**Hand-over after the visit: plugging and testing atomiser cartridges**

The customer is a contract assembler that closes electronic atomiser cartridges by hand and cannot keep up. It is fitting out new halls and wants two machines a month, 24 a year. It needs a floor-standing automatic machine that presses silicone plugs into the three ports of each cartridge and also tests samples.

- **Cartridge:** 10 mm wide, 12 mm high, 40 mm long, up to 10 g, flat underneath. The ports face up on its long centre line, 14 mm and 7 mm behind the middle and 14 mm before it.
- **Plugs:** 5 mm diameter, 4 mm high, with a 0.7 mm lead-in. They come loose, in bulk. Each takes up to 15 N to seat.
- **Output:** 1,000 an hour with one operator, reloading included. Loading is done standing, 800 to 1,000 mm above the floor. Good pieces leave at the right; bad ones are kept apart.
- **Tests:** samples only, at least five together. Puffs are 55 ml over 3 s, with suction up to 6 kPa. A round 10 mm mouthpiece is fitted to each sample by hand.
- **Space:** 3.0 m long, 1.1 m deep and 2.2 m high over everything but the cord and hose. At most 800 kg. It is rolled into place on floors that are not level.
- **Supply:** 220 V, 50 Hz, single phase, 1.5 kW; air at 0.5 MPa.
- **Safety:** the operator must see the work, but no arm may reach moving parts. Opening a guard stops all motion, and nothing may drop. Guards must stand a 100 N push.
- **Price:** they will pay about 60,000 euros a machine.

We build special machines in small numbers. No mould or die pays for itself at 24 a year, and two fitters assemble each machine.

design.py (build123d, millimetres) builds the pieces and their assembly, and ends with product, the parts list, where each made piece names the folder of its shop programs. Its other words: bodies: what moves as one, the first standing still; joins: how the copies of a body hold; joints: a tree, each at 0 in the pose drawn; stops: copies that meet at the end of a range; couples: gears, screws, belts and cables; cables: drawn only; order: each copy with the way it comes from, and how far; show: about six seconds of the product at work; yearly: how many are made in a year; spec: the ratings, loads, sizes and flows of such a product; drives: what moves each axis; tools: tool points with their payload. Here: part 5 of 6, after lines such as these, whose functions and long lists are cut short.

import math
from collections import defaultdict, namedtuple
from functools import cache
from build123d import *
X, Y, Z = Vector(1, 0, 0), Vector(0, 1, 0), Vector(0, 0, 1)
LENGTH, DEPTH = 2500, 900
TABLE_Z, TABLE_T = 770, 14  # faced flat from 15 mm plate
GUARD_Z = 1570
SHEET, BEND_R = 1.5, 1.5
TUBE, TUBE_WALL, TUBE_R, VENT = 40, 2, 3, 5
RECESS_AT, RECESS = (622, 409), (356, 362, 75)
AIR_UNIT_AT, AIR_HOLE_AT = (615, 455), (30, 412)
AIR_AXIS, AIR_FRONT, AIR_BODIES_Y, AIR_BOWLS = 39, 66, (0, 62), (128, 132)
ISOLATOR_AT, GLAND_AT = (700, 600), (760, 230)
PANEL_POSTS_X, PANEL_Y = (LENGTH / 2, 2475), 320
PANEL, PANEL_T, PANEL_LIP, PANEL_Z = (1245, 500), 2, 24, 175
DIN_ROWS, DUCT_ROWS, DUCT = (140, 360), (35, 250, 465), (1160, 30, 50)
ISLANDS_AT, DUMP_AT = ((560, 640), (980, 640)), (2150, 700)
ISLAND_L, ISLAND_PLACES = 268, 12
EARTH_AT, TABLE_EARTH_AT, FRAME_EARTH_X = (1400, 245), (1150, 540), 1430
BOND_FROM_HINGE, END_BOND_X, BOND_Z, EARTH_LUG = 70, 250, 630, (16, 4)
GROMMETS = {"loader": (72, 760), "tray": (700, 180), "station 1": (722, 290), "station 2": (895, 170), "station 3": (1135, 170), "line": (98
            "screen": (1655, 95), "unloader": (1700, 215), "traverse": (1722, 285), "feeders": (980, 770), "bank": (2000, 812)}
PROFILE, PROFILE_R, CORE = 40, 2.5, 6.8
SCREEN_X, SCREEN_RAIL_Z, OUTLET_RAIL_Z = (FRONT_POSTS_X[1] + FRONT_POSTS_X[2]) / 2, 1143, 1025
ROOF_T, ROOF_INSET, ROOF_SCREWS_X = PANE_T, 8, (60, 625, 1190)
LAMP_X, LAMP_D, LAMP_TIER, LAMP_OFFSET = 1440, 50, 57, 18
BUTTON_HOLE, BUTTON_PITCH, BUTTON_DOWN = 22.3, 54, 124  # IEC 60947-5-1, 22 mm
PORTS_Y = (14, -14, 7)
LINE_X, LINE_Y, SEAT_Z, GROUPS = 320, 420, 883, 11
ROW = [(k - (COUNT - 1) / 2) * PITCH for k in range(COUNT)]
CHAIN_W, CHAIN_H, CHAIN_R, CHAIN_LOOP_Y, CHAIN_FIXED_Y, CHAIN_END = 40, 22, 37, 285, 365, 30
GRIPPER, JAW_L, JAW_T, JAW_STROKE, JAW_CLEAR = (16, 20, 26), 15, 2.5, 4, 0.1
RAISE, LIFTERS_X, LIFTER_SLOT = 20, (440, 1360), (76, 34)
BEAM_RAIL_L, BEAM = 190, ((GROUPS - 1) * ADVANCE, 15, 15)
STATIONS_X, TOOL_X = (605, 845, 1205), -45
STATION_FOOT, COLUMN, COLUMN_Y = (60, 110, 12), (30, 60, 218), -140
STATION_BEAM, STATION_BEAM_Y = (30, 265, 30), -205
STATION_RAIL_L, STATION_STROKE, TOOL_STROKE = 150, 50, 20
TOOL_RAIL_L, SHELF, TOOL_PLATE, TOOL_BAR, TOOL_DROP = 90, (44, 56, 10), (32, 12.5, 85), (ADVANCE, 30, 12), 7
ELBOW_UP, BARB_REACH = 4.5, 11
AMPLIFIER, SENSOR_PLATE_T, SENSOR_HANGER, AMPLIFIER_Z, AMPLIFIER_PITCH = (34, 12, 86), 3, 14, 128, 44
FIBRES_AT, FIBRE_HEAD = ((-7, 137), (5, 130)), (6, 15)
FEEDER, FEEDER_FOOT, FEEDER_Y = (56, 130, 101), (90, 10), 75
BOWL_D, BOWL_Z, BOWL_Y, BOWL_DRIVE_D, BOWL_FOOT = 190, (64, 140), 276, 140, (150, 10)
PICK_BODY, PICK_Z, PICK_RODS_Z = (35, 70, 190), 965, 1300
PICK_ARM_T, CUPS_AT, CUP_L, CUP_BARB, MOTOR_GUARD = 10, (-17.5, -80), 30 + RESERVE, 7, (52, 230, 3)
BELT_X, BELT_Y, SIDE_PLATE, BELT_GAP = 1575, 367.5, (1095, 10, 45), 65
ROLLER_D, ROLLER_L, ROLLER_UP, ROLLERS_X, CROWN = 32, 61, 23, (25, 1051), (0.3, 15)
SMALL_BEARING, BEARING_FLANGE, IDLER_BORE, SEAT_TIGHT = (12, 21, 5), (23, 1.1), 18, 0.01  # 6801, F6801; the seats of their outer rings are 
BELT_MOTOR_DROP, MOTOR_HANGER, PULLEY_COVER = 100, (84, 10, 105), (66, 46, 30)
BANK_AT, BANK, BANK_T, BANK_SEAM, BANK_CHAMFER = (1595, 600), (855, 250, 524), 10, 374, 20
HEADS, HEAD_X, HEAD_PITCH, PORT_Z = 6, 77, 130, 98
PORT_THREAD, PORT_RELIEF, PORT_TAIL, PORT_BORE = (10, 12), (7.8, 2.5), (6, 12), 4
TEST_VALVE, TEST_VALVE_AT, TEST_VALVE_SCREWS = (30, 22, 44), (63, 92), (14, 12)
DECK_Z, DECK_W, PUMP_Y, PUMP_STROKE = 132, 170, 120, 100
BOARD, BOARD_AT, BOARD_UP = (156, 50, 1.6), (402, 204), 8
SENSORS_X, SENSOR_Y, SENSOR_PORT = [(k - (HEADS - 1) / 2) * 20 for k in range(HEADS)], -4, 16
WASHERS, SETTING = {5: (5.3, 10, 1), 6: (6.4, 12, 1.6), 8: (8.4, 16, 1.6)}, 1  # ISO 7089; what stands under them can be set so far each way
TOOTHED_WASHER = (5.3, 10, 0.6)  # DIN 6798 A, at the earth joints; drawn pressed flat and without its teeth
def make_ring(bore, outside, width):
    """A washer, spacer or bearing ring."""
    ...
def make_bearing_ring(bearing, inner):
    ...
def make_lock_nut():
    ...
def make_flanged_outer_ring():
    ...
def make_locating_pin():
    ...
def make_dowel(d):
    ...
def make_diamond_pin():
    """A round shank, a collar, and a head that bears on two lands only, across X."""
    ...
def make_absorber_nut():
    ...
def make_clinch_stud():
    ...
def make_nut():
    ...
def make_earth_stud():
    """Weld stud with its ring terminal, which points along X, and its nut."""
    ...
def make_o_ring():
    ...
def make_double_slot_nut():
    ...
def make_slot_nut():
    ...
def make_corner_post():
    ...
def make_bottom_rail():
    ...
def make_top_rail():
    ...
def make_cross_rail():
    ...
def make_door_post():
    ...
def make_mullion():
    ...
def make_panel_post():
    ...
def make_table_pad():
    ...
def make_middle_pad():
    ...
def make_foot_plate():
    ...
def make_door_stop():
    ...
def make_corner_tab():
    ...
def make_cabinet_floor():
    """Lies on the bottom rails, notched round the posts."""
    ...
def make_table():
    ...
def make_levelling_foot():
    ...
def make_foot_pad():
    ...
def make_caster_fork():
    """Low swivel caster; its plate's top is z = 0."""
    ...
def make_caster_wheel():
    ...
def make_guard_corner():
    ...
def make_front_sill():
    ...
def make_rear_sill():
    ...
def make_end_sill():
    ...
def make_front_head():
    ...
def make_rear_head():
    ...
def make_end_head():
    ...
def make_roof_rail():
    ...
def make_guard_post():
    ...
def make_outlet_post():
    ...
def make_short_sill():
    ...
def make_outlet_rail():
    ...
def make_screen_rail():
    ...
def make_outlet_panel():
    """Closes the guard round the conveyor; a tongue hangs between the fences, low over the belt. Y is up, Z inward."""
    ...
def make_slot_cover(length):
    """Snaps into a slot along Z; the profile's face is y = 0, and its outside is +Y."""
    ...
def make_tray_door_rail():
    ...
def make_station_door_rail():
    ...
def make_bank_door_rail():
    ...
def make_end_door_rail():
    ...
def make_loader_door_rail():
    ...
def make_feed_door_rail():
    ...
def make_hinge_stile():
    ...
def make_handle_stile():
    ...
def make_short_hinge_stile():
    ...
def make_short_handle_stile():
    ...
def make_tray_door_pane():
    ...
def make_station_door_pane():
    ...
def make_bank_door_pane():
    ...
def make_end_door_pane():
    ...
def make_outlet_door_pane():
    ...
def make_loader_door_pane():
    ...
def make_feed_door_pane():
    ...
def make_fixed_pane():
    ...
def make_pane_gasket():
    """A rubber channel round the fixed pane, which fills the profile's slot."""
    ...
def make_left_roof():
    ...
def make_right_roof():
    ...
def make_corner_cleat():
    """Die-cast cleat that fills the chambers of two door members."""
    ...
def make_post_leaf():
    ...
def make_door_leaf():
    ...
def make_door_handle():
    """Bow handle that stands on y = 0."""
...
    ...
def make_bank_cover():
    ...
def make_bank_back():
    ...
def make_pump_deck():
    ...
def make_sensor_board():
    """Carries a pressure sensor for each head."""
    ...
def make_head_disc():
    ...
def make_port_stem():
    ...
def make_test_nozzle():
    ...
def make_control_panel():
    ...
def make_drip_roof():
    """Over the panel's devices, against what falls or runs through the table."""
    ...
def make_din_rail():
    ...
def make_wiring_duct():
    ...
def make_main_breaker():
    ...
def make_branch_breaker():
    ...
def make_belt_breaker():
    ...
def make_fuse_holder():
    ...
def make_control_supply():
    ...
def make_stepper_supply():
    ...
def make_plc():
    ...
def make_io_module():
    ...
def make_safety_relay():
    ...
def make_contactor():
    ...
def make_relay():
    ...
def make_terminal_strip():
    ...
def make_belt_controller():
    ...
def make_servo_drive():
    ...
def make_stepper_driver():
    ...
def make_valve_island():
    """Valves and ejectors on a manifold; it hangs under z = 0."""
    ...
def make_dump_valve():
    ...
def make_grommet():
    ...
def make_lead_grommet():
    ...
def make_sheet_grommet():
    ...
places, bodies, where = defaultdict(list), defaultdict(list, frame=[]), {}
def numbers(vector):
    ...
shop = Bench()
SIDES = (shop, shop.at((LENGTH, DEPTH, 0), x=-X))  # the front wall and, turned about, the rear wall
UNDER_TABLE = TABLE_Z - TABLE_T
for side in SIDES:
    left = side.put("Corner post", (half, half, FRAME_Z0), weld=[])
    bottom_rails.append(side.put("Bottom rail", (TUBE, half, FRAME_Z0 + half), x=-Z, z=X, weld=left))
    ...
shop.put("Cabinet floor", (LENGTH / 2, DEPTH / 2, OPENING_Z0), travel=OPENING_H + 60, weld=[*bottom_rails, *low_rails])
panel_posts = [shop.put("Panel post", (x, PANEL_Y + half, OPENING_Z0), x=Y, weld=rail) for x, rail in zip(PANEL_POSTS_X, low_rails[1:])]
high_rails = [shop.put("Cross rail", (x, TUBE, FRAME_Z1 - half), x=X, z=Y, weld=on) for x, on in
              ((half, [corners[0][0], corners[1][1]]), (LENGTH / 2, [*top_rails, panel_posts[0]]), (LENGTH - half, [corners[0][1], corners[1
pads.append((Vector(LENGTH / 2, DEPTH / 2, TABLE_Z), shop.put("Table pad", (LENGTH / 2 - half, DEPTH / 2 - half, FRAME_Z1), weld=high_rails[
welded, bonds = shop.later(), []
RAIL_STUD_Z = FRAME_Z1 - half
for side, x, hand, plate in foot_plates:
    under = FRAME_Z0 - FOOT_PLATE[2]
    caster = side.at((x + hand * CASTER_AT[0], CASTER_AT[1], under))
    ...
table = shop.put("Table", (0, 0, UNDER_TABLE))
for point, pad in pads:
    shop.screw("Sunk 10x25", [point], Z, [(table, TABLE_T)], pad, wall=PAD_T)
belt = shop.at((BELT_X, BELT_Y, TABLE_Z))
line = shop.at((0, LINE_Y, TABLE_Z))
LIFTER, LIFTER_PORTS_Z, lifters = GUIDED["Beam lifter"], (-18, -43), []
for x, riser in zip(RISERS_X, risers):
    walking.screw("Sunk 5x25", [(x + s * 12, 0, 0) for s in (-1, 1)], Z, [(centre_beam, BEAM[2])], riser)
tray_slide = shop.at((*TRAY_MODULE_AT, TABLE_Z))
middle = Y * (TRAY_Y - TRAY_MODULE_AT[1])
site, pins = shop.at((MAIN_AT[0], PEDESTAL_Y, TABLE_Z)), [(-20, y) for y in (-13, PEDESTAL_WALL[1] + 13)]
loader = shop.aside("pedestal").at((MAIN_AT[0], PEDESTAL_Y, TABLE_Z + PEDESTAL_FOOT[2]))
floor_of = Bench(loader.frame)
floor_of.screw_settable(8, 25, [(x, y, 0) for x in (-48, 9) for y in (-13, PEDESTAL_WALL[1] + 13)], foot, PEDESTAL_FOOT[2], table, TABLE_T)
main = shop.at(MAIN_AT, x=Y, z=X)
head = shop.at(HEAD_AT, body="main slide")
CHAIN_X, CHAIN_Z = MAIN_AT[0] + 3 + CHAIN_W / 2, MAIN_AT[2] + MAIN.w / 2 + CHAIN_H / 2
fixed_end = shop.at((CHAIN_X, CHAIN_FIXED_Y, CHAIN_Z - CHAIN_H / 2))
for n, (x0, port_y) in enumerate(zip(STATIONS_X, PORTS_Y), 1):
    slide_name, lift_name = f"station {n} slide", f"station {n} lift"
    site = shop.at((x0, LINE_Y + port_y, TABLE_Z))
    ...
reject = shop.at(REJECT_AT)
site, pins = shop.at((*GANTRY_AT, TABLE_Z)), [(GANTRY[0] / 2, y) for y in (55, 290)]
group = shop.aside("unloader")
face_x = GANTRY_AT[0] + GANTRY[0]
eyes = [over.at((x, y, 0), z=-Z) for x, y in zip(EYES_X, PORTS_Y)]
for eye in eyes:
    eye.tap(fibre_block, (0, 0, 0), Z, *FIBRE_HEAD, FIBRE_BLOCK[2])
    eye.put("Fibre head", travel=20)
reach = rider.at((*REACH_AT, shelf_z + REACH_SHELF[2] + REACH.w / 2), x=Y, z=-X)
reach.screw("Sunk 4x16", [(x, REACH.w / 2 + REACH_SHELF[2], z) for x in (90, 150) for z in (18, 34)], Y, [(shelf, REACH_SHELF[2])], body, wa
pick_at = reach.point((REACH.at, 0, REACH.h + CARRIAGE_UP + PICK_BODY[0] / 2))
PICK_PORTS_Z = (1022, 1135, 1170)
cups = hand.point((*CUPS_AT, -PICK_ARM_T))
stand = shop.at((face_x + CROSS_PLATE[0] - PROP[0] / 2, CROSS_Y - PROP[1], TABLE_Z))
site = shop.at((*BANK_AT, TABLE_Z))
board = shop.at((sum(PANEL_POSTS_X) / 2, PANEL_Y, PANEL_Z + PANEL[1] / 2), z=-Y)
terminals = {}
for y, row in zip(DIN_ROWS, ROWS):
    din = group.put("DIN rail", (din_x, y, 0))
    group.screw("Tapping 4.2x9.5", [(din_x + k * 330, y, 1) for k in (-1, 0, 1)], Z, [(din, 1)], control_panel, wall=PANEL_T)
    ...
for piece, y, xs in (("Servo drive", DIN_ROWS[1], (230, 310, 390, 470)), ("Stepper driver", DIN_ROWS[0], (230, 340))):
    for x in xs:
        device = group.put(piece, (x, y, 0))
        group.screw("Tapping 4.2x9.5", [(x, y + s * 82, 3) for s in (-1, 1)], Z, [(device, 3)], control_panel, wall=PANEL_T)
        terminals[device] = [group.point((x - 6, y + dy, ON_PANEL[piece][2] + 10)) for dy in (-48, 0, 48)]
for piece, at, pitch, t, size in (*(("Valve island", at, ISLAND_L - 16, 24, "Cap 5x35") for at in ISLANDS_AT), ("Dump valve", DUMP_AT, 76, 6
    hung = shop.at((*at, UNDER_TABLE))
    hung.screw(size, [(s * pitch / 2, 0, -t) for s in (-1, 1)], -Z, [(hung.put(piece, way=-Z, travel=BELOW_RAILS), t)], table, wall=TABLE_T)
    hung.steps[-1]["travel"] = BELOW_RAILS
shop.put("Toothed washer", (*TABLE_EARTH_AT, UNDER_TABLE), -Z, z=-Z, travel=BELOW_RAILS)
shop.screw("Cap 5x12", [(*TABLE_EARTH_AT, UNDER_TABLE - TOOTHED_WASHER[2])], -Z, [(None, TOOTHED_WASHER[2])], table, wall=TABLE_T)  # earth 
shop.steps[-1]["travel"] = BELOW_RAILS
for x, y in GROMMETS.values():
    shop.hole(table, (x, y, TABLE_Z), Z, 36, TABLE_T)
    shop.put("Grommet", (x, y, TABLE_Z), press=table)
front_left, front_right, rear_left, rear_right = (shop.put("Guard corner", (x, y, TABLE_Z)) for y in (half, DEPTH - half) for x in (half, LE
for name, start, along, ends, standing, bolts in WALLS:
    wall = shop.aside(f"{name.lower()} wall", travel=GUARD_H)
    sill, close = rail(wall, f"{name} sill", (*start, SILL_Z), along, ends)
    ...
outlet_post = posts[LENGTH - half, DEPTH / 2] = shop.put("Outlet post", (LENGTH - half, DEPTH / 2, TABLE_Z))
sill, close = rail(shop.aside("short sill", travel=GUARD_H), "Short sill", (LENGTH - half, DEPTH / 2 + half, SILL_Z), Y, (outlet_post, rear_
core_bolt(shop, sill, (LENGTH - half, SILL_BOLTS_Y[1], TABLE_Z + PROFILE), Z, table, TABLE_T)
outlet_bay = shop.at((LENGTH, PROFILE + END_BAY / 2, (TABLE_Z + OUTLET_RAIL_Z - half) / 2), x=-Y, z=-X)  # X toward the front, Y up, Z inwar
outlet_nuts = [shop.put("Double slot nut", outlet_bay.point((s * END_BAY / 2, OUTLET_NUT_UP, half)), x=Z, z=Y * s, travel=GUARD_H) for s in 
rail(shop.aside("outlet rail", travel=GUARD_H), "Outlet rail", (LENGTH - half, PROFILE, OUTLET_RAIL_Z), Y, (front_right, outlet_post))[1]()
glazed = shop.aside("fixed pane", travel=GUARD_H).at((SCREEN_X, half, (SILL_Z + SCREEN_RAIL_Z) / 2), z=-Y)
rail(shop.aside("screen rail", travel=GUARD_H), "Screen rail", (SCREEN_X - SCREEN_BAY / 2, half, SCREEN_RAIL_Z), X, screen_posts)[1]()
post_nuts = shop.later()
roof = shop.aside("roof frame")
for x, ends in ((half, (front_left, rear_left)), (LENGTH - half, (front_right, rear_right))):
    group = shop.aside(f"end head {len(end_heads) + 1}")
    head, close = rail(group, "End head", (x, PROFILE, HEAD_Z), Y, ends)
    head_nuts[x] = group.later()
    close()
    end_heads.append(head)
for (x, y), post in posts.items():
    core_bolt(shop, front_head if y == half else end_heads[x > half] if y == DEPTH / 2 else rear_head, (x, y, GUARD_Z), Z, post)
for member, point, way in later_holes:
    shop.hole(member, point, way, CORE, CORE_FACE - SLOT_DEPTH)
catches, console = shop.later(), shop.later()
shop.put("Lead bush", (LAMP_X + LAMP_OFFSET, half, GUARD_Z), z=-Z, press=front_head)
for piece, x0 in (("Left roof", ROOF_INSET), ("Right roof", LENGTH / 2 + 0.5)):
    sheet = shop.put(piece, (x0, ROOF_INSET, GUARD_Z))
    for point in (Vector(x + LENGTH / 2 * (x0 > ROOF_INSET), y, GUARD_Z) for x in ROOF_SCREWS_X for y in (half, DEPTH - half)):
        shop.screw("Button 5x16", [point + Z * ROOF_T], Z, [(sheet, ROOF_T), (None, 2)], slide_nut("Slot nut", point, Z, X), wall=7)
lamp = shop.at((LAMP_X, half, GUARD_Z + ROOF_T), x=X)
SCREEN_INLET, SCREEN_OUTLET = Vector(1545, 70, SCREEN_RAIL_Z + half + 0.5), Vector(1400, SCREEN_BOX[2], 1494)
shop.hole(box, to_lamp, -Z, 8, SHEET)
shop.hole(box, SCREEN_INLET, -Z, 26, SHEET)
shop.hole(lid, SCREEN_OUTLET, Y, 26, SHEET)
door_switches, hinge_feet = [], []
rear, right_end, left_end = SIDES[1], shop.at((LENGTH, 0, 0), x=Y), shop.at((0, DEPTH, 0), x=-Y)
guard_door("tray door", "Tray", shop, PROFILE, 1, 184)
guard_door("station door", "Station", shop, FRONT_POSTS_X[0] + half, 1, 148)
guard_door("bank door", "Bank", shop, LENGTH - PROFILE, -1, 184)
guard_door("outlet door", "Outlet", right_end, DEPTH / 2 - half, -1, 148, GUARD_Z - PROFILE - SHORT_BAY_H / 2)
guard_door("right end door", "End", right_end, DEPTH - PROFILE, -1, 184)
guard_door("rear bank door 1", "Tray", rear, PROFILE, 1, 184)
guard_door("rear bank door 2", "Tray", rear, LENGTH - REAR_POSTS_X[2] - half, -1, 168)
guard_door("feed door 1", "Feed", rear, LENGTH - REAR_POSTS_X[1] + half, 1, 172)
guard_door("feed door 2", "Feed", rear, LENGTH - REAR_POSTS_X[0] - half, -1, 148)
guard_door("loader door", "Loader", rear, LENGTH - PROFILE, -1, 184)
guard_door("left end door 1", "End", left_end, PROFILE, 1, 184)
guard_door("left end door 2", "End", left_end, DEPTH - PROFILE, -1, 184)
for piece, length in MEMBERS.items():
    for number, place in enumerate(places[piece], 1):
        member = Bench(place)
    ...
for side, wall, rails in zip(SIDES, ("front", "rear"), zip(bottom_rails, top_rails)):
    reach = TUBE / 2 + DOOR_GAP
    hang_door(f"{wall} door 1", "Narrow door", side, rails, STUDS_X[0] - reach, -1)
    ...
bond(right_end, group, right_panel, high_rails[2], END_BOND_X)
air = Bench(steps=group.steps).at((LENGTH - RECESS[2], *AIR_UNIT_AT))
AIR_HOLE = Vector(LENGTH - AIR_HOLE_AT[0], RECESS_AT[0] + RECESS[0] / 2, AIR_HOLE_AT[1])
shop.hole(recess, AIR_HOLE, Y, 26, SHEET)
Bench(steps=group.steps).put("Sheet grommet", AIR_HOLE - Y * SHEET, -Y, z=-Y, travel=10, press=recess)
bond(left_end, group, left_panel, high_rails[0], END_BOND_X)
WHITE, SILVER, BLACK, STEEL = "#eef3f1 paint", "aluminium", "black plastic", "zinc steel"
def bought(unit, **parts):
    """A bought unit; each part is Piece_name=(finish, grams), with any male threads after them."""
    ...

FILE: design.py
for name, unit, finish, grams in (
        ("Main breaker", "circuit breaker 2 pole 230 V 16 A with 30 mA trip", "white plastic", 240), ("Branch breaker", "circuit breaker 230 V 10 A", "white plastic", 120),
        ("Belt breaker", "circuit breaker 230 V 1 A", "white plastic", 120),
        ("Fuse holder", "fuse terminal 24 V 4 A", "grey plastic", 50), ("Control supply", "power supply 230 V to 24 V 10 A", SILVER, 950),
        ("Stepper supply", "power supply 230 V to 48 V 10 A", SILVER, 1500), ("PLC", "PLC 24 V, 16 inputs, 16 outputs, 8 analogue inputs, motion bus", "dark grey plastic", 650),
        ("IO module", "PLC module 24 V, 16 inputs, 12 outputs", "dark grey plastic", 200), ("Safety relay", "two-channel safety relay 24 V, three 6 A contacts", "yellow plastic", 210),
        ("Contactor", "safety contactor 230 V 12 A, coil 24 V", "grey plastic", 480), ("Relay", "plug-in relay 24 V with socket", "#3c78dc plastic", 70),
        ("Terminal strip", "20 spring terminals 2.5 mm2", "grey plastic", 190), ("Belt controller", "speed controller 230 V 25 W", "white plastic", 250)):
    bought(f"{unit}, DIN rail clip", **{name: (finish, grams)})
bought("servo drive 230 V 400 W, 2.8 A, 8.5 A peak, safe torque off", Servo_drive=("dark grey plastic", 900))
bought("four-axis stepper driver 48 V 3 A, safe torque off", Stepper_driver=(BLACK, 650))
bought("valve island 24 V with twelve places: 5/2 valves, 5/3 exhaust-centre valves, pilot checks, ejectors with vacuum switches, second supply for ejectors and finger valves", Valve_island=(SILVER, 1750))
bought("soft-start and dump valve 24 V G1/4 with pressure switch and a branch port ahead of the valve", Dump_valve=(SILVER, 380))
bought("rubber grommet 36", Grommet=("black rubber", 9))
bought("rubber grommet 26", Sheet_grommet=("black rubber", 2))
bought("rubber cable bush 6.8 x 4.4 x 38", Lead_bush=("black rubber", 1))
bought("rubber grommet 8", Lead_grommet=("black rubber", 0.3))


# ======================================================================================================================
#
# Supply rails
#   220 V 7 A     mains cord, gland, isolator, main breaker 16 A with 30 mA trip; earth to studs on panel, table and frame,
#                 and from the frame to each cabinet door and end panel
#   24 V 10 A     control supply behind branch breaker 1; three fuses of 4 A: PLC and screen; feeders, through safety relay 1; valves, sensors and safety circuit
#   220 V drives  through both contactors in series: branch breaker 2 to the servo drives, breaker 3 to the stepper supply, 1 A to the belt
#   48 V 10 A     stepper supply to the two stepper drivers
#                 On the panel these four rails are single cores of 2.5 mm2, with an earth core to each drive and supply
#   air 0.5 MPa   filter regulator, soft-start and dump valve, two valve islands. All cylinders but the fingers' vent when the air is dumped, save for the
#                 side that holds a lift up: this has a pilot check with a bleed button, so nothing falls and nothing presses down
#                 Ejectors and finger valves have a tube of their own from ahead of the dump valve, and stay as they are when a door is opened
#                 island 1: transfer lift, advance, loader lift, fingers, and slide, lift and suction of stations 1 and 2
#                 island 2: slide, lift and suction of station 3, both stages of the unloader lift, and one ejector for each of its six cups
# Loads and inputs
#   main slide, tray slide, unloader traverse and reach: servo drives 1 to 4 (2.8 A, 8.5 A peak), one lead each for motor and encoder
#   six pumps (2 A): stepper drivers 1 and 2 (3 A a channel) on the PLC's bus, one lead each, through the bank's grommet
#   six test valves (0.1 A): outputs of the IO modules, by terminal strip 2
#   belt motor (0.3 A): belt controller, started by relay 1.  Fan (0.3 A), three feeders (0.4 A) and three bowls (0.8 A; relay 2): terminal strip 4
#   cylinders, fingers and suction: valve islands, by a multi-core lead each; tubes and reed switch leads share the wrapped bundles
#   vacuum switches: by the islands' leads; a plug or cartridge that is not picked up stops the cycle
#   six pressure sensors: 24 V to 5 V on the sensor board, and from its outputs to the analogue inputs, by terminal strip 2; relief valves open at 6 kPa
#   home sensors and fibre amplifiers: inputs of the IO modules, by terminal strips 1 and 2
#   screen, buttons, tower lamp and work light: PLC and relays, by terminal strip 3 and the screen's bundle
#   stop button: both channels of safety relay 2, which drops the contactors and safety relay 1
#   twelve door switches in series: safety relay 1, which opens the drives' safe-torque-off inputs and drops the belt, the feeders, the bowls and the dump valve
# ======================================================================================================================

LEAD_BLACK, TUBE_CLEAR, WRAP, EARTH = "black rubber", "#dfe6ea plastic", "#eceaf2 plastic", "#9cc020 plastic"
BEND = 3.5  # radius of a laid cable's bends, in diameters
cables = []


def laid(d, *corners, body="frame"):
    """Straight runs from corner to corner, with round bends."""
    corners = [Vector(c) for c in corners]
    runs = [b - a for a, b in zip(corners, corners[1:])]
    way = [(corners[0], runs[0])]
    for corner, into, out in zip(corners[1:], runs, runs[1:]):
        back = BEND * d * math.tan(math.radians(into.get_angle(out)) / 2)
        way += [(corner - into.normalized() * back, into), (corner + out.normalized() * back, out)]
    way.append((corners[-1], runs[-1]))
    return [[body, numbers(p), numbers(v.normalized())] for k, (p, v) in enumerate(way) if not k or (p - way[k - 1][0]).length > 1]


def hung(first, last, *points, at=(0, 0, 0)):
    """A free curve that starts and ends in these directions; a body's name holds for the points after it."""
    body, way = "frame", []
    for point in points:
        if isinstance(point, str):
            body = point
        else:
            way.append((body, Vector(point) + at))
    towards = [first, *((b - m).normalized() + (m - a).normalized() for (_, a), (_, m), (_, b) in zip(way, way[1:], way[2:])), last]
    return [[body, numbers(p), numbers(Vector(v).normalized())] for (body, p), v in zip(way, towards)]


def cable(d, finish, *stretches):
    through = [point for stretch in stretches for point in stretch]
    cables.append({"d": d, "finish": finish, "through": [p for k, p in enumerate(through) if not k or p[1] != through[k - 1][1]]})


def lead(d, *corners, finish=LEAD_BLACK):
    cable(d, finish, laid(d, *corners))


def grommet(name, dx=0, dy=0, z=TABLE_Z):
    return Vector(GROMMETS[name][0] + dx, GROMMETS[name][1] + dy, z)


# ---- Mains, earth and the panel's own wiring
LOWER, UPPER = 0, -1
DUCT_Y, DUCTS_Z = PANEL_Y - DUCT[2] / 2, [PANEL_Z + y for y in DUCT_ROWS]
lead(10, (-200, 850, 5), (-200, 760, 5), (-90, GLAND_AT[0], 60), (-90, *GLAND_AT), (60, *GLAND_AT), (60, GLAND_AT[0], 400), (40, ISOLATOR_AT[0], 480), (40, ISOLATOR_AT[0], ISOLATOR_AT[1] - 30))
breaker = terminals["Main breaker-1"][UPPER]
lead(8, (72, *ISOLATOR_AT), (130, *ISOLATOR_AT), (130, 180, ISOLATOR_AT[1]), (1150, 180, ISOLATOR_AT[1]), (breaker.X, 180, breaker.Z), breaker)
POWER, PROTECTIVE, SIGNAL = ((3.6, "#7a4020 plastic", -4.5), (3.6, "#2850c8 plastic", 4.5)), ((3.6, EARTH, 0),), ((4, "grey plastic", 0),)  # diameter, colour, place
SERVO_DRIVES, STEPPER_DRIVERS = [f"Servo drive-{k}" for k in range(1, 5)], ["Stepper driver-1", "Stepper driver-2"]

WIRING = {
    POWER: (("Main breaker-1", LOWER, ("Branch breaker-1", "Contactor-1")), ("Branch breaker-1", UPPER, ("Control supply-1",)), ("Contactor-1", UPPER, ("Contactor-2",)),
            ("Contactor-2", LOWER, ("Branch breaker-2", "Branch breaker-3", "Belt breaker-1")), ("Belt breaker-1", LOWER, ("Belt controller-1",)),
            ("Branch breaker-2", UPPER, SERVO_DRIVES), ("Branch breaker-3", UPPER, ("Stepper supply-1",)), ("Stepper supply-1", LOWER, STEPPER_DRIVERS),
            ("Control supply-1", LOWER, [f"Fuse holder-{k}" for k in range(1, 4)])),
    PROTECTIVE: (("Terminal strip-1", UPPER, (*SERVO_DRIVES, "Control supply-1", "Stepper supply-1", "Belt controller-1")),),
    SIGNAL: (("Fuse holder-1", UPPER, ("PLC-1",)), ("Fuse holder-2", LOWER, ("Safety relay-1",)),
             ("Fuse holder-3", UPPER, (*(f"IO module-{k}" for k in range(1, 4)), "Safety relay-2")),
             ("PLC-1", LOWER, (*SERVO_DRIVES, *STEPPER_DRIVERS, *(f"Relay-{k}" for k in range(1, 7)))),
             ("Relay-1", LOWER, ("Belt controller-1",)), ("Relay-2", LOWER, ("Terminal strip-4",)), *((f"Relay-{k}", LOWER, ("Terminal strip-3",)) for k in range(3, 7)),
             ("IO module-1", LOWER, ("Terminal strip-1",)), ("IO module-2", LOWER, ("Terminal strip-2",)), ("IO module-3", LOWER, ("Terminal strip-3", "Terminal strip-4")),
             ("Safety relay-2", LOWER, ("Contactor-1", "Contactor-2", "Terminal strip-3", "Safety relay-1")),
             ("Safety relay-1", UPPER, (*SERVO_DRIVES, *STEPPER_DRIVERS, "Relay-1", "Relay-2", "Terminal strip-3", "Terminal strip-4")))}
for cores, links in WIRING.items():
    for source, side, targets in links:
        duct_z = min(DUCTS_Z, key=lambda z: abs(z - terminals[source][side].Z))
        for target in targets:
            for d, colour, dx in cores:
                ends = [min(terminals[copy], key=lambda p: abs(p.Z - duct_z)) + X * dx for copy in (source, target)]
                legs = [[p, (p.X, y, p.Z), (p.X, y, duct_z), (p.X, DUCT_Y, duct_z)] for p in ends for y in [min(p.Y - 16, 255)]]
                lead(d, *legs[0], *legs[1][::-1], finish=colour)
earth = terminals["Terminal strip-1"][LOWER] - X * 50
lead(3, earth, earth - Y * 40, (EARTH_AT[0], earth.Y - 40, EARTH_AT[1]), (EARTH_AT[0], PANEL_Y - 12, EARTH_AT[1]), finish=EARTH)
incoming = terminals["Terminal strip-1"][UPPER] - X * 50
lead(3, (breaker.X, 200, breaker.Z), (breaker.X, 200, incoming.Z), (incoming.X, 200, incoming.Z), incoming, finish=EARTH)
lug_z, lug_y = RAIL_STUD_Z - EARTH_LUG[0], TUBE + EARTH_LUG[1]
lead(3, earth + X * 20, (earth.X + 20, lug_y, earth.Z), (FRAME_EARTH_X, lug_y, earth.Z + 60), (FRAME_EARTH_X, lug_y, lug_z), finish=EARTH)
for wall, x, body in bonds:
    way = [(SHEET + EARTH_LUG[1], BOND_Z - EARTH_LUG[0]), (32, BOND_Z - 55), (62, BOND_Z - 10), (lug_y, lug_z)]
    first, *rest = (wall.point((x, y, z)) for y, z in way)
    cable(3, EARTH, hung(-Z, Z, body, first, "frame", *rest))


def from_panel(terminal, lane, to):
    """The corners of a lead that leaves a terminal forward, rises before the drip roof, and runs under the table to a point over it."""
    y, z = lane
    return [terminal, (terminal.X, y, terminal.Z), (terminal.X, y, z), (to.X, y, z), (to.X, to.Y, z), to]


def strip(number, dx):
    return terminals[f"Terminal strip-{number}"][LOWER] + X * dx


lead(3, *from_panel(strip(1, -40), (142, 680), Vector(*TABLE_EARTH_AT, UNDER_TABLE - 5)), finish=EARTH)

# ---- Motors
plugs = [terminals[f"Servo drive-{k}"][1] for k in range(1, 5)]
lead(8, *from_panel(plugs[0], (70, 686), grommet("loader", -9, 0, 1265)), (63, 520, 1265), (147, 520, 1265), (147, 580, 1265))
lead(8, *from_panel(plugs[1], (82, 686), grommet("tray", 0, -4, 802)), (633, 176, 802))
cable(8, LEAD_BLACK, laid(8, *from_panel(plugs[2], (106, 686), grommet("traverse"))), hung(Z, Z, grommet("traverse"), (1705, 300, 890), (1695, 350, 980)))
lead(8, *from_panel(plugs[3], (118, 686), grommet("unloader", z=UNDER_TABLE - 10)))
motor_terminal = terminals["Belt controller-1"][LOWER]
lead(6, *from_panel(motor_terminal, (136, 684), Vector(1500, 615, 0))[:-1], (BELT_X + ROLLERS_X[0], 615, 693), (BELT_X + ROLLERS_X[0], 578, 693))
lead(4, strip(4, 40), strip(4, 40) - Y * 142, (strip(4, 40).X, 144.5, 190), (2480, 144.5, 190), (2480, 144.5, 223))
for k, (x0, port_y) in enumerate(zip(STATIONS_X, PORTS_Y)):
    for j, (reach, y, aisle) in enumerate(((FEEDER[0] / 2, FEEDER_Y, 635), (BOWL_DRIVE_D / 2, BOWL_Y, 835))):
        at = grommet("feeders", 8 * (k - 1), 10 * j - 5, 806 - 6 * k)
        plug = Vector(x0 + TOOL_X + reach, LINE_Y + port_y + STATION_STROKE + y, at.Z)
        lead(4, *from_panel(strip(4, -50 + 18 * k + 9 * j), (130 - 5 * k, 668 - 6 * j), at), (at.X, aisle, at.Z), (plug.X + 35, aisle, at.Z), plug + X * 35, plug)
for k, x in enumerate(HEADS_X):
    head_at = Vector(BANK_AT[0] + x, BANK_AT[1], TABLE_Z)
    valve = head_at + Vector(TEST_VALVE_AT[0], BANK_T + TEST_VALVE[1], TEST_VALVE_AT[1])
    to_pump, to_valve = (grommet("bank", z=0) + Vector(10.5, 0, 0).rotate(Axis.Z, 60 * k + turn) for turn in (30, 0))
    plug = terminals[STEPPER_DRIVERS[k // 3]][LOWER] + Z * 10 * (k % 3 - 1)
    lead(5, *from_panel(plug, (128 + 6 * (k % 3), 692 + 6 * (k // 3)), to_pump + Z * 850), (head_at.X, 840, 850), (head_at.X, 840, 1200), (head_at.X, 748.5, 1200))
    coil = valve - Vector(0, 1, TEST_VALVE[2] / 2 + 15)
    lead(3, *from_panel(strip(2, -55 + 8 * k), (100 + 4 * k, 694), to_valve + Z * coil.Z), coil + Y * 60, coil, finish="grey plastic")
    tail, inlet, outlet = head_at + Vector(0, PORT_THREAD[1] + PORT_TAIL[1], PORT_Z), Vector(valve.X, valve.Y, TABLE_Z + PORT_Z), valve - Z * 12
    lead(6, tail, tail + Y * 36, (inlet.X, tail.Y + 36, inlet.Z), inlet, finish=TUBE_CLEAR)
    pump = head_at + Vector(0, PUMP_Y, DECK_Z + BANK_T)
    lead(6, outlet, (outlet.X, pump.Y, outlet.Z), (pump.X, pump.Y, outlet.Z), pump, finish=TUBE_CLEAR)

board_at = Vector(*BANK_AT, TABLE_Z) + Vector(*BOARD_AT, DECK_Z + BANK_T + BOARD_UP + BOARD[2] + 4.4)
for x, sensor_x in zip(HEADS_X, SENSORS_X):
    port, tee = board_at + Vector(sensor_x, SENSOR_Y - SENSOR_PORT, 0), Vector(BANK_AT[0] + x, BANK_AT[1] + PUMP_Y + 30, TABLE_Z + DECK_Z + BANK_T + 18)
    lead(3, port, port - Y * 14, tee + Y * 20, tee, finish=TUBE_CLEAR)
for dx, x in ((-3, -55), (3, 26)):
    terminal = board_at + Vector(x, BOARD[1] / 2 - 2, 0)
    lead(4, *from_panel(strip(2, dx), (90 + dx, 694), grommet("bank", dx, 0, 815)), (terminal.X, 844, 880), (terminal.X, 844, terminal.Z), terminal, finish="grey plastic")

# ---- Air
inlet = Vector(LENGTH - RECESS[2] + AIR_AXIS, AIR_UNIT_AT[0] - 45, AIR_UNIT_AT[1])
cable(8, TUBE_CLEAR, hung(-Y, -X, inlet, (2484, 520, 432), (2516, 535, 345), (2520, 562, 240), (2518, 530, 150), (2490, 465, 80), (2400, 430, 25), (2280, 420, 4)))
cable(8, TUBE_CLEAR, hung(Y, Y, inlet + Y * 152, AIR_HOLE - Y * 6), laid(8, AIR_HOLE - Y * 6, AIR_HOLE + Y * 40, (2380, 840, 412), (2380, DUMP_AT[1], 500), (2380, DUMP_AT[1], 725), (DUMP_AT[0] + 28, DUMP_AT[1], 725)))
for dy in (0, 12):  # the second tube comes from ahead of the dump valve, for ejectors and fingers
    lead(8, (DUMP_AT[0] - 28, DUMP_AT[1] + dy, 725), (2060, DUMP_AT[1] + dy, 725), (2010, DUMP_AT[1] + dy, 680), (1220, 660 + dy, 680), (1155, 640 + dy, 742),
         (ISLANDS_AT[1][0] + ISLAND_L / 2, 640 + dy, 742), finish=TUBE_CLEAR)
    lead(8, (ISLANDS_AT[1][0] - ISLAND_L / 2, 640 + dy, 742), (ISLANDS_AT[0][0] + ISLAND_L / 2, 640 + dy, 742), finish=TUBE_CLEAR)
for k, (x, y) in enumerate(ISLANDS_AT):
    lead(7, *from_panel(strip(2, 30 + 12 * k), (120 + 10 * k, 652), Vector(x, 510, 0))[:-1], (x, 555, UNDER_TABLE - 12), (x, y - 44, UNDER_TABLE - 12))
lead(4, *from_panel(strip(4, 20), (144, 686), Vector(DUMP_AT[0], DUMP_AT[1] - 15, 0))[:-2], (DUMP_AT[0], DUMP_AT[1] - 15, 686))


def from_island(island, dx, to, z=610):
    """The corners of a bundle from under a valve island to a given point."""
    x, y = ISLANDS_AT[island]
    return [(x + dx, y, UNDER_TABLE - 58), (x + dx, y, z), (to.X, to.Y, z), to]


for x, toward in zip(LIFTERS_X, (1, -1)):
    for k, z in enumerate(LIFTER_PORTS_Z):
        port = Vector(x + 5 * toward, LINE_Y + LIFTER.size[1] / 2 + 9.5, UNDER_TABLE + z)
        lead(4, *from_island(0, -89 + 7 * k, port + X * toward * (40 - 12 * k), 660 - 6 * toward), port, finish=TUBE_CLEAR)
for side, port in ((-1, 915), (1, 1056)):
    at = grommet("line", 5 * side)
    cable(4, TUBE_CLEAR, laid(4, *from_island(0, -66 + 4 * side, at, 642)), hung(Z, X * side, at, at + Vector(0, 5, 35), "transfer lift", (port, 392, 821)))

# ---- Stations: a wrapped bundle reaches each carrier, and parts into tubes there
for n, (x0, port_y) in enumerate(zip(STATIONS_X, PORTS_Y), 1):
    name, site, carrier = f"station {n}", Vector(x0, port_y, 0), f"station {n} slide"
    arch = (((112, 290, 840), (76, 290, 925), (40, 292, 1035), (42, 300, 1115), (15, 325, 1185)), ((28, 163, 925), (-33, 205, 1030), (-38, 240, 1118), (-10, 290, 1190)),
            ((-60, 180, 925), (-45, 210, 1030), (-38, 240, 1118), (-10, 290, 1190)))[n - 1]
    fork = (-20, 385, 1205)
    cable(16, WRAP, laid(16, *from_island(n > 2, (9, 66, -66)[n - 1], grommet(name))), hung(Z, Y, grommet(name) - site, *arch, carrier, fork, at=site))
    for z in (1099, 1160):
        cable(4, TUBE_CLEAR, hung(Y, -X, carrier, fork, (0, 412, z + 30), (-12, 390, z + 3), (-43, 381, z), at=site))
    for y in (198, 319):
        cable(4, TUBE_CLEAR, hung(-Z, X, arch[-2], (-28, y, 1092), (-5, y, 1082), at=site) if n > 1 else hung(-Z, -X, arch[-2], (28, y, 1092), (5, y, 1082), at=site))
    for x in ROW:
        barb = Vector(TOOL_X + x, LINE_Y + BARB_REACH, TABLE_Z + level - TOOL_DROP + ELBOW_UP)
        cable(3, TUBE_CLEAR, hung(Y, -Y, carrier, fork, (TOOL_X + x / 3, 465, 1160), f"{name} lift", (barb.X, 505, 1015), barb + Y * 42, barb, at=site))
    for k, (x, z) in enumerate(FIBRES_AT[:1 + (n == 2)]):
        start = Vector(-3 - k * AMPLIFIER_PITCH, LINE_Y + STATION_BEAM_Y - SENSOR_PLATE_T - AMPLIFIER[1] / 2, TABLE_Z + AMPLIFIER_Z)
        mouth = Vector(x, LINE_Y + COLUMN_Y - COLUMN[1] / 2, TABLE_Z + z)
        cable(2, LEAD_BLACK, hung(-Z, Y, start, ((start.X + x) / 2, start.Y + 14, start.Z - 14), mouth - Y * 12, mouth, mouth + Y * (COLUMN[1] - FIBRE_HEAD[1]), at=site))

# ---- Loader: the bundle passes through the cable chain to the head
riser = grommet("loader", 5)
cable(14, WRAP, laid(14, *from_island(0, -38, riser + Z * (CHAIN_Z - TABLE_Z), 632)[:2], (220, 760, 632), (riser.X, riser.Y, 680), (riser.X, riser.Y, CHAIN_Z),
                     (riser.X, 560, CHAIN_Z), (CHAIN_X, 450, CHAIN_Z), (CHAIN_X, CHAIN_FIXED_Y, CHAIN_Z)))
upper_z, reach = CHAIN_Z + 2 * CHAIN_R, CHAIN_W / 2 - CHAIN_H / 2
for x in (CHAIN_X - reach, CHAIN_X + reach):
    cable(CHAIN_H, BLACK, [["frame", [x, y, z], way] for y, z, way in ((CHAIN_FIXED_Y - CHAIN_END, CHAIN_Z, [0, -1, 0]), (CHAIN_LOOP_Y, CHAIN_Z, [0, -1, 0]),
                                                                      (CHAIN_LOOP_Y - CHAIN_R, CHAIN_Z + CHAIN_R, [0, 0, 1]), (CHAIN_LOOP_Y, upper_z, [0, 1, 0]))],
          [["main slide", [x, HEAD_AT.Y - CHAIN_END, upper_z], [0, 1, 0]]])
outlet, fork = (CHAIN_X, HEAD_AT.Y, upper_z), (215, 425, 1160)
cable(8, WRAP, hung(Y, -Z, "main slide", outlet, (160, 528, 1320), (205, 490, 1328), (215, 432, 1280), fork))
for z in (1085, 1225):
    cable(4, TUBE_CLEAR, hung(-Z, X, "main slide", (215, 425, z + 45), (208, 436, z + 10), (232, 442, z)))
fork = (325, 480, 1030)
cable(11, WRAP, hung(Y, (0, -1, -2), "main slide", outlet, (170, 552, 1312), (245, 590, 1272), (272, 640, 1200), "loader lift", (290, 590, 1115), (318, 510, 1072), fork))
for x in ROW:
    cable(3, TUBE_CLEAR, hung((0, -1, -2), -Y, "loader lift", fork, (LINE_X + x * 0.8, 464, 978), (LINE_X + x, LINE_Y + GRIPPER[1] / 2, 963)))

# ---- Unloader
bow, fork = (1645, 275, 1292), (1562, 415, 1225)
cable(22, WRAP, laid(22, (1065, 640, UNDER_TABLE - 58), (1065, 640, 590), (GROMMETS["unloader"][0], 640, 692), grommet("unloader", z=692), grommet("unloader")),
      hung(Z, (0, 1, -2), grommet("unloader"), (1730, 215, 925), (1745, 215, 1053), (1728, 215, 1158), (1690, 228, 1245), "unloader traverse", bow, (1585, 355, 1285), "unloader reach", fork))
cable(6, LEAD_BLACK, hung((-1, 1, -2), Y, "unloader traverse", bow, (1618, 305, 1200), (1612, 345, 1154), (1610, 465, 1144)))
cable(3, LEAD_BLACK, hung(-Z, Z, "unloader traverse", (1618, 305, 1200), (1646, 325, 1110), (1650, 400, 1056), (1630, 505, 1018), (1615, 527, 1040)))
for z in PICK_PORTS_Z:  # all of the head's tubes stay behind the traverse, also when the reach is drawn in
    port = Vector(pick_at.X - PICK_BODY[0] / 2 - 9.5, pick_at.Y - 5, z)
    cable(4, TUBE_CLEAR, hung((0, 1, -2), Y, "unloader reach", fork, *[port + Vector(0, -25, 120)] * (z < 1100), port + Vector(0, -20, 18), port))
for x in ROW:
    barb = cups + Vector(x, BARB_REACH, -CUP_BARB)
    elbow = Vector(cups.X - 68 + x / 10, 464 - x / 12, barb.Z)
    cable(3, TUBE_CLEAR, hung((0, 1, -2), -Z, "unloader reach", fork, (1495 + x / 8, 462, 1185), "unloader lift", (1435 + x / 8, 470, 1100), elbow + Z * 40),
          laid(3, elbow + Z * 40, elbow, (barb.X, elbow.Y, barb.Z), barb, body="unloader lift"))
for k, eye in enumerate(eyes):
    tail = eye.point((0, 0, -FIBRE_HEAD[1]))
    lead(2, tail, tail + Z * (10 - k), (face_x + 6, 388, tail.Z + 10 - k), (face_x + 6, 368, 950 - 6 * k), (face_x + 6, 352, 950 - 6 * k))

# ---- Sensors
for k, (name, dx, dy, rise) in enumerate((("tray", 0, 8, [(700, 215, 870), (593, 220, 862), (593, 220, 898)]), ("station 2", -8, 8, [(868, 184, 815), (833, 192, 898)]),
                                          ("station 2", -11, -2, [(850, 176, 812), (795, 190, 850), (789, 192, 898)]), ("station 3", 10, 5, [(1168, 192, 815), (1193, 213, 898)]),
                                          ("traverse", 0, 10, [(1690, 305, 790), (1620, 315, 784), (1560, 317, 784), (1510, 342, 784), (1350, 345, 786), (1314, 338, 812), (1312, 335, 878)]))):
    at = grommet(name, dx, dy)
    cable(4, LEAD_BLACK, laid(4, *from_panel(strip(1, -25 + 9 * k), (94 + 5 * k, 680), at)), hung(Z, Z, at, *rise))
lead(3, *from_panel(strip(1, 25), (60, 676), grommet("loader", 0, -11, 1050)), (116, 690, 1050), (116, 230, 1060), (143, 163, 1060), (143, 163, 1083))
lead(3, *from_panel(strip(1, 35), (64, 676), grommet("tray", 8, -7, 790)), (690, 100, 790), (229, 100, 797), (229, 118, 797))
lead(3, *from_panel(strip(1, 45), (88, 680), grommet("traverse", -7, -7, 1054)), (1600, 312, 1054), (1339, 312, 1054), (1339, 312, 1088), (1339, 347, 1088), (1339, 347, 1072))

# ---- Operator's panel, lamps and door switches
fork, middle = SCREEN_INLET + Z * 25, strip(3, -30) + Vector(0, -14, 20)
cable(18, "#5f7f94 plastic", laid(18, middle, (middle.X, GROMMETS["screen"][1], middle.Z), grommet("screen", z=600), grommet("screen")),
      hung(Z, Z, grommet("screen"), (1642, 92, 878), (1615, 88, 960), (1575, 80, 1045), SCREEN_INLET - Z * 25, fork))
for k in range(5):
    x = SCREEN_X + (k - 2) * BUTTON_PITCH
    cable(3, LEAD_BLACK, hung(Z, -Y, fork, *[((fork.X + x) / 2, 84, 1232)] * (k != 3), (x, 46.5, 1223)))
lead(6, fork, (fork.X, fork.Y, 1300), (fork.X, 30.5, 1300))
lamp_x = LAMP_X + LAMP_OFFSET
lead(4, fork, fork + Z * 70, (lamp_x, 60, 1400), (lamp_x, 60, 1502), (lamp_x, PROFILE / 2, 1502), (lamp_x, PROFILE / 2, GUARD_Z + ROOF_T))
loop_z, inset = SCREEN_OUTLET.Z, PROFILE + 7
lead(4, fork, fork + Z * 70, (SCREEN_OUTLET.X, 65, 1400), (SCREEN_OUTLET.X, 65, loop_z), (SCREEN_OUTLET.X, 135, loop_z), (1280, 135, loop_z), (1280, inset, loop_z), (inset, inset, loop_z),
     (inset, DEPTH - inset, loop_z), (LENGTH - inset, DEPTH - inset, loop_z), (LENGTH - inset, inset, loop_z), (1900, inset, loop_z), finish="grey plastic")
lead(4, fork, fork + Z * 70, (SCREEN_OUTLET.X + 6, 65, 1400), (SCREEN_OUTLET.X + 6, 65, loop_z), (SCREEN_OUTLET.X + 6, 200, loop_z), (1330, 200, 1520), (LENGTH / 2 + 12, 200, 1520), finish="grey plastic")
for switch, inward in door_switches:
    start, way = switch.point((82, 0, 0)), switch.way(X)
    cable(3, "grey plastic", hung(way, way, start, start + way * 25 + inward * 12 - Z * 8, start + way * 55 + inward * 17 + Z * (loop_z - start.Z)))


def copies(piece, part):
    return [place * part for place in places[piece]]


if __name__ == "__main__":
    assembly = Compound(children=[
        *copies("Corner post", make_corner_post()),  # Corner post
        *copies("Bottom rail", make_bottom_rail()),  # Bottom rail
        *copies("Cross rail", make_cross_rail()),  # Cross rail
        *copies("Foot plate", make_foot_plate()),  # Foot plate
        *copies("Cabinet floor", make_cabinet_floor()),  # Cabinet floor
        *copies("Door post", make_door_post()),  # Door post
        *copies("Mullion", make_mullion()),  # Mullion
        *copies("Top rail", make_top_rail()),  # Top rail
        *copies("Door stop", make_door_stop()),  # Door stop
        *copies("Panel post", make_panel_post()),  # Panel post
        *copies("Table pad", make_table_pad()),  # Table pad
        *copies("Middle pad", make_middle_pad()),  # Middle pad
        *copies("Corner tab", make_corner_tab()),  # Corner tab
        *copies("Earth stud", make_earth_stud()),  # Earth stud
        *copies("Caster fork", make_caster_fork()),  # Caster fork
        *copies("Caster wheel", make_caster_wheel()),  # Caster wheel
        *copies("Foot pad", make_foot_pad()),  # Foot pad
        *copies("Levelling foot", make_levelling_foot()),  # Levelling foot
        *copies("Lock nut", make_lock_nut()),  # Lock nut
        *copies("Table", make_table()),  # Table
        *copies("Side plate", make_side_plate()),  # Side plate
        *copies("Bearing F6801 outer ring", make_flanged_outer_ring()),  # Bearing F6801 outer ring
        *copies("Bearing F6801 inner ring", make_bearing_ring(SMALL_BEARING, True)),  # Bearing F6801 inner ring
        *copies("Belt bed", make_belt_bed()),  # Belt bed
        *copies("Drive roller", make_drive_roller()),  # Drive roller
        *copies("Idler roller", make_idler_roller()),  # Idler roller
        *copies("Idler axle", make_idler_axle()),  # Idler axle
        *copies("Bearing 6801 outer ring", make_bearing_ring(SMALL_BEARING, False)),  # Bearing 6801 outer ring
        *copies("Bearing 6801 inner ring", make_bearing_ring(SMALL_BEARING, True)),  # Bearing 6801 inner ring
        *copies("Conveyor belt", make_conveyor_belt()),  # Conveyor belt
        *copies("Fence", make_fence()),  # Fence
        *copies("Rear fence", make_rear_fence()),  # Rear fence
        *copies("Roller pulley", make_roller_pulley()),  # Roller pulley
        *copies("Motor hanger", make_motor_hanger()),  # Motor hanger
        *copies("Belt motor", make_belt_motor()),  # Belt motor
        *copies("Belt motor shaft", make_belt_motor_shaft()),  # Belt motor shaft
        *copies("Washer M5", make_ring(*WASHERS[5])),  # Washer M5
        *copies("Belt motor pulley", make_belt_motor_pulley()),  # Belt motor pulley
        *copies("Drive belt", timing_belt("Roller pulley", "Belt motor pulley", BELT_MOTOR_DROP)),  # Drive belt
        *copies("Cover spacer", make_ring(4.3, 8, PULLEY_COVER[2] - SHEET)),  # Cover spacer
        *copies("Pulley cover", make_pulley_cover()),  # Pulley cover
        *copies("Drive cover", make_drive_cover()),  # Drive cover
        *copies("Beam lifter", guided_body("Beam lifter")),  # Beam lifter
        *copies("Beam lifter rods", guided_rods("Beam lifter")),  # Beam lifter rods
        *copies("Flow valve", make_flow_valve()),  # Flow valve
        *copies("Lift bar", make_lift_bar()),  # Lift bar
        *copies("Beam rail", mini_rail("Beam rail", BEAM_RAIL_L)),  # Beam rail
        *copies("Rail block", make_rail_block()),  # Rail block
        *copies("Long rail block", make_long_rail_block()),  # Long rail block
        *copies("Beam riser", make_beam_riser()),  # Beam riser
        *copies("Stop block", make_stop_block()),  # Stop block
        *copies("Shock absorber", make_shock_absorber()),  # Shock absorber
        *copies("Absorber nut", make_absorber_nut()),  # Absorber nut
        *copies("Floating joint", make_floating_joint()),  # Floating joint
        *copies("Nose bracket", make_nose_bracket()),  # Nose bracket
        *copies("Advance cylinder", cylinder_body("Advance")),  # Advance cylinder
        *copies("Advance piston", cylinder_rod("Advance")),  # Advance piston
        *copies("Centre beam", make_centre_beam()),  # Centre beam
        *copies("Nest", make_nest()),  # Nest
        *copies("Fixed comb", make_fixed_comb()),  # Fixed comb
        *copies("End guide", make_end_guide()),  # End guide
        *copies("Dowel 4", make_dowel(4)),  # Dowel 4
        *copies("Dowel 6", make_dowel(6)),  # Dowel 6
        *copies("Diamond pin", make_diamond_pin()),  # Diamond pin
        *copies("Comb post", make_comb_post()),  # Comb post
        *copies("Tray module body", module_body("Tray")),  # Tray module body
        *copies("Tray module carriage", module_carriage("Tray")),  # Tray module carriage
        *copies("Tray module screw", module_screw("Tray")),  # Tray module screw
        *copies("Tray module case", module_case("Tray")),  # Tray module case
        *copies("Tray module cover", module_cover("Tray")),  # Tray module cover
        *copies("Tray module end plate", module_end_plate("Tray")),  # Tray module end plate
        *copies("Tray module end", module_end("Tray")),  # Tray module end
        *copies("Tray module bearing", module_bearing("Tray")),  # Tray module bearing
        *copies("Tray module sensor", home_sensor("Tray")),  # Tray module sensor
        *copies("Coupling", make_coupling()),  # Coupling
        *copies("Tray servo", servo_case("Tray")),  # Tray servo
        *copies("Tray servo rotor", servo_rotor("Tray")),  # Tray servo rotor
        *copies("Tray carrier", make_tray_carrier()),  # Tray carrier
        *copies("Locating pin", make_locating_pin()),  # Locating pin
        *copies("Tray", make_tray()),  # Tray
        *copies("Pedestal foot", make_pedestal_foot()),  # Pedestal foot
        *copies("Pedestal wall", make_pedestal_wall()),  # Pedestal wall
        *copies("Pedestal rib", make_pedestal_rib()),  # Pedestal rib
        *copies("Washer M8", make_ring(*WASHERS[8])),  # Washer M8
        *copies("Main module body", module_body("Main")),  # Main module body
        *copies("Main module carriage", module_carriage("Main")),  # Main module carriage
        *copies("Main module screw", module_screw("Main")),  # Main module screw
        *copies("Main module case", module_case("Main")),  # Main module case
        *copies("Main module pulley", module_pulley("Main", False)),  # Main module pulley
        *copies("Main module motor pulley", module_pulley("Main", True)),  # Main module motor pulley
        *copies("Main module belt", module_belt("Main")),  # Main module belt

        *copies("Main module lid", module_lid("Main")),  # Main module lid
        *copies("Main module cover", module_cover("Main")),  # Main module cover
        *copies("Main module end plate", module_end_plate("Main")),  # Main module end plate
        *copies("Main module end", module_end("Main")),  # Main module end
        *copies("Main module bearing", module_bearing("Main")),  # Main module bearing
        *copies("Main module sensor", home_sensor("Main")),  # Main module sensor
        *copies("Main servo", servo_case("Main")),  # Main servo
        *copies("Main servo rotor", servo_rotor("Main")),  # Main servo rotor
        *copies("Head plate", make_head_plate()),  # Head plate
        *copies("Chain end", make_chain_end()),  # Chain end
        *copies("Chain lug", make_chain_lug()),  # Chain lug
        *copies("Loader lift", make_loader_lift()),  # Loader lift
        *copies("Loader lift table", make_loader_lift_table()),  # Loader lift table
        *copies("Finger bar", make_finger_bar()),  # Finger bar
        *copies("Finger stem", make_finger_stem()),  # Finger stem
        *copies("Gripper", make_gripper()),  # Gripper
        *copies("Gripper jaw", make_gripper_jaw()),  # Gripper jaw
        *copies("Tie bar", make_tie_bar()),  # Tie bar
        *copies("Linear feeder", make_linear_feeder()),  # Linear feeder
        *copies("Feed track", make_feed_track()),  # Feed track
        *copies("Lane cover", make_lane_cover()),  # Lane cover
        *copies("Bowl drive", make_bowl_drive()),  # Bowl drive
        *copies("Feeder bowl", make_feeder_bowl()),  # Feeder bowl
        *copies("Station foot", make_station_foot()),  # Station foot
        *copies("Station column", make_station_column()),  # Station column
        *copies("Station beam", make_station_beam()),  # Station beam
        *copies("Fibre head", make_fibre_head()),  # Fibre head
        *copies("Slide rail", mini_rail("Slide rail", STATION_RAIL_L)),  # Slide rail
        *copies("Slide plate", make_slide_plate()),  # Slide plate
        *copies("Station upright", make_station_upright()),  # Station upright
        *copies("Tool rail", mini_rail("Tool rail", TOOL_RAIL_L)),  # Tool rail
        *copies("Tool plate", make_tool_plate()),  # Tool plate
        *copies("Tool bar", make_tool_bar()),  # Tool bar
        *copies("Tool holder", make_tool_holder()),  # Tool holder
        *copies("Tool tip", make_tool_tip()),  # Tool tip
        *copies("Hose elbow", make_hose_elbow()),  # Hose elbow
        *copies("Cylinder shelf", make_cylinder_shelf()),  # Cylinder shelf
        *copies("Tool cylinder", cylinder_body("Tool")),  # Tool cylinder
        *copies("Tool piston", cylinder_rod("Tool")),  # Tool piston
        *copies("Slide cylinder", cylinder_body("Slide")),  # Slide cylinder
        *copies("Slide piston", cylinder_rod("Slide")),  # Slide piston
        *copies("Sensor plate", make_sensor_plate()),  # Sensor plate
        *copies("Amplifier", make_amplifier()),  # Amplifier
        *copies("Washer M6", make_ring(*WASHERS[6])),  # Washer M6
        *copies("Twin sensor plate", make_twin_sensor_plate()),  # Twin sensor plate
        *copies("Reject rail", make_reject_rail()),  # Reject rail
        *copies("Reject pan", make_reject_pan()),  # Reject pan
        *copies("Reject grip", make_reject_grip()),  # Reject grip
        *copies("Reject post", make_reject_post()),  # Reject post
        *copies("Reject lid", make_reject_lid()),  # Reject lid
        *copies("Reject tray", make_reject_tray()),  # Reject tray
        *copies("Reject knob", make_reject_knob()),  # Reject knob
        *copies("Gantry plate", make_gantry_plate()),  # Gantry plate
        *copies("Gantry rib", make_gantry_rib()),  # Gantry rib
        *copies("Gantry prop", make_gantry_prop()),  # Gantry prop
        *copies("Plug amplifier", make_plug_amplifier()),  # Plug amplifier
        *copies("Cross plate", make_cross_plate()),  # Cross plate
        *copies("Fibre block", make_fibre_block()),  # Fibre block
        *copies("Saddle", make_saddle()),  # Saddle
        *copies("Reach shelf", make_reach_shelf()),  # Reach shelf
        *copies("Reach module body", module_body("Reach")),  # Reach module body
        *copies("Reach module carriage", module_carriage("Reach")),  # Reach module carriage
        *copies("Reach module screw", module_screw("Reach")),  # Reach module screw
        *copies("Reach module case", module_case("Reach")),  # Reach module case
        *copies("Reach module pulley", module_pulley("Reach", False)),  # Reach module pulley
        *copies("Reach module motor pulley", module_pulley("Reach", True)),  # Reach module motor pulley
        *copies("Reach module belt", module_belt("Reach")),  # Reach module belt
        *copies("Reach module lid", module_lid("Reach")),  # Reach module lid
        *copies("Reach module cover", module_cover("Reach")),  # Reach module cover
        *copies("Reach module end plate", module_end_plate("Reach")),  # Reach module end plate
        *copies("Reach module end", module_end("Reach")),  # Reach module end
        *copies("Reach module bearing", module_bearing("Reach")),  # Reach module bearing
        *copies("Reach module sensor", home_sensor("Reach")),  # Reach module sensor
        *copies("Reach servo", servo_case("Reach")),  # Reach servo
        *copies("Reach servo rotor", servo_rotor("Reach")),  # Reach servo rotor
        *copies("Motor guard", make_motor_guard()),  # Motor guard
        *copies("Pick lift", guided_body("Pick lift")),  # Pick lift
        *copies("Pick lift rods", guided_rods("Pick lift")),  # Pick lift rods
        *copies("Pick arm", make_pick_arm()),  # Pick arm
        *copies("Vacuum cup", make_vacuum_cup()),  # Vacuum cup
        *copies("Bank front", make_bank_front()),  # Bank front
        *copies("Window pane", make_window_pane()),  # Window pane
        *copies("Head disc", make_head_disc()),  # Head disc
        *copies("Port stem", make_port_stem()),  # Port stem
        *copies("Test valve", make_test_valve()),  # Test valve
        *copies("Test nozzle", make_test_nozzle()),  # Test nozzle
        *copies("O ring", make_o_ring()),  # O ring
        *copies("Pump deck", make_pump_deck()),  # Pump deck
        *copies("Pump frame", make_pump_frame()),  # Pump frame
        *copies("Pump piston", make_pump_piston()),  # Pump piston
        *copies("Pump barrel", make_ring(*PUMP_BARREL)),  # Pump barrel
        *copies("Board spacer", make_ring(3.2, 7, BOARD_UP)),  # Board spacer
        *copies("Sensor board", make_sensor_board()),  # Sensor board
        *copies("Bank cheek", make_bank_cheek()),  # Bank cheek
        *copies("Bank cover", make_bank_cover()),  # Bank cover
        *copies("Bank back", make_bank_back()),  # Bank back
        *copies("Control panel", make_control_panel()),  # Control panel
        *copies("Drip roof", make_drip_roof()),  # Drip roof
        *copies("Wiring duct", make_wiring_duct()),  # Wiring duct
        *copies("DIN rail", make_din_rail()),  # DIN rail
        *copies("Belt controller", make_belt_controller()),  # Belt controller
        *copies("Belt breaker", make_belt_breaker()),  # Belt breaker
        *copies("Relay", make_relay()),  # Relay
        *copies("Terminal strip", make_terminal_strip()),  # Terminal strip
        *copies("Main breaker", make_main_breaker()),  # Main breaker
        *copies("Branch breaker", make_branch_breaker()),  # Branch breaker
        *copies("Control supply", make_control_supply()),  # Control supply
        *copies("Stepper supply", make_stepper_supply()),  # Stepper supply
        *copies("Fuse holder", make_fuse_holder()),  # Fuse holder
        *copies("PLC", make_plc()),  # PLC
        *copies("IO module", make_io_module()),  # IO module
        *copies("Safety relay", make_safety_relay()),  # Safety relay
        *copies("Contactor", make_contactor()),  # Contactor
        *copies("Servo drive", make_servo_drive()),  # Servo drive
        *copies("Stepper driver", make_stepper_driver()),  # Stepper driver
        *copies("Clinch stud", make_clinch_stud()),  # Clinch stud
        *copies("Toothed washer", make_ring(*TOOTHED_WASHER)),  # Toothed washer
        *copies("Nut", make_nut()),  # Nut
        *copies("Valve island", make_valve_island()),  # Valve island
        *copies("Dump valve", make_dump_valve()),  # Dump valve
        *copies("Grommet", make_grommet()),  # Grommet
        *copies("Guard corner", make_guard_corner()),  # Guard corner
        *copies("Front sill", make_front_sill()),  # Front sill
        *copies("Guard post", make_guard_post()),  # Guard post
        *copies("Rear sill", make_rear_sill()),  # Rear sill
        *copies("End sill", make_end_sill()),  # End sill
        *copies("Outlet post", make_outlet_post()),  # Outlet post
        *copies("Short sill", make_short_sill()),  # Short sill
        *copies("Outlet rail", make_outlet_rail()),  # Outlet rail
        *copies("Outlet panel", make_outlet_panel()),  # Outlet panel
        *copies("Fixed pane", make_fixed_pane()),  # Fixed pane
        *copies("Pane gasket", make_pane_gasket()),  # Pane gasket
        *copies("Screen rail", make_screen_rail()),  # Screen rail
        *copies("Front head", make_front_head()),  # Front head
        *copies("Rear head", make_rear_head()),  # Rear head
        *copies("Roof rail", make_roof_rail()),  # Roof rail
        *copies("Slot nut", make_slot_nut()),  # Slot nut
        *copies("Work light", make_work_light()),  # Work light
        *copies("End head", make_end_head()),  # End head
        *copies("Lead bush", make_ring(4.4, CORE, PROFILE - 2)),  # Lead bush
        *copies("Left roof", make_left_roof()),  # Left roof
        *copies("Right roof", make_right_roof()),  # Right roof
        *copies("Lamp base", make_lamp_base()),  # Lamp base
        *copies("Lamp stem", make_lamp_stem()),  # Lamp stem
        *copies("Lamp socket", make_lamp_socket()),  # Lamp socket
        *copies("Amber tier", make_lamp_tier()),  # Amber tier
        *copies("Green tier", make_lamp_tier()),  # Green tier
        *copies("Red tier", make_lamp_tier()),  # Red tier
        *copies("Lamp cap", make_lamp_cap()),  # Lamp cap
        *copies("Screen box", make_screen_box()),  # Screen box
        *copies("Double slot nut", make_double_slot_nut()),  # Double slot nut
        *copies("Lead grommet", make_lead_grommet()),  # Lead grommet
        *copies("Sheet grommet", make_sheet_grommet()),  # Sheet grommet
        *copies("Screen lid", make_screen_lid()),  # Screen lid
        *copies("Face plate", make_face_plate()),  # Face plate
        *copies("Touch screen", make_touch_screen()),  # Touch screen
        *copies("Screen glass", make_screen_glass()),  # Screen glass
        *copies("Screen clamp", make_screen_clamp()),  # Screen clamp
        *copies("Button body", make_button_body()),  # Button body
        *copies("Green button", make_button_cap()),  # Green button
        *copies("Button nut", make_button_nut()),  # Button nut
        *copies("Red button", make_button_cap()),  # Red button
        *copies("Amber button", make_button_cap()),  # Amber button
        *copies("Stop body", make_button_body()),  # Stop body
        *copies("Stop mushroom", make_mushroom()),  # Stop mushroom
        *copies("Selector body", make_button_body()),  # Selector body
        *copies("Selector knob", make_selector_knob()),  # Selector knob
        *copies("Hinge stile", make_hinge_stile()),  # Hinge stile
        *copies("Corner cleat", make_corner_cleat()),  # Corner cleat
        *copies("Tray door rail", make_tray_door_rail()),  # Tray door rail
        *copies("Tray door pane", make_tray_door_pane()),  # Tray door pane
        *copies("Handle stile", make_handle_stile()),  # Handle stile
        *copies("Door handle", make_door_handle()),  # Door handle
        *copies("Strike plate", make_strike_plate()),  # Strike plate
        *copies("Post leaf", make_post_leaf()),  # Post leaf
        *copies("Door leaf", make_door_leaf()),  # Door leaf
        *copies("Door catch", make_door_catch()),  # Door catch
        *copies("Door switch", make_door_switch()),  # Door switch
        *copies("Station door rail", make_station_door_rail()),  # Station door rail
        *copies("Station door pane", make_station_door_pane()),  # Station door pane
        *copies("Bank door rail", make_bank_door_rail()),  # Bank door rail
        *copies("Bank door pane", make_bank_door_pane()),  # Bank door pane
        *copies("Short hinge stile", make_short_hinge_stile()),  # Short hinge stile
        *copies("End door rail", make_end_door_rail()),  # End door rail
        *copies("Outlet door pane", make_outlet_door_pane()),  # Outlet door pane
        *copies("Short handle stile", make_short_handle_stile()),  # Short handle stile
        *copies("End door pane", make_end_door_pane()),  # End door pane
        *copies("Feed door rail", make_feed_door_rail()),  # Feed door rail
        *copies("Feed door pane", make_feed_door_pane()),  # Feed door pane
        *copies("Loader door rail", make_loader_door_rail()),  # Loader door rail
        *copies("Loader door pane", make_loader_door_pane()),  # Loader door pane
        *copies("Slot cover 160", make_slot_cover(160)),  # Slot cover 160
        *copies("Slot cover 368", make_slot_cover(368)),  # Slot cover 368
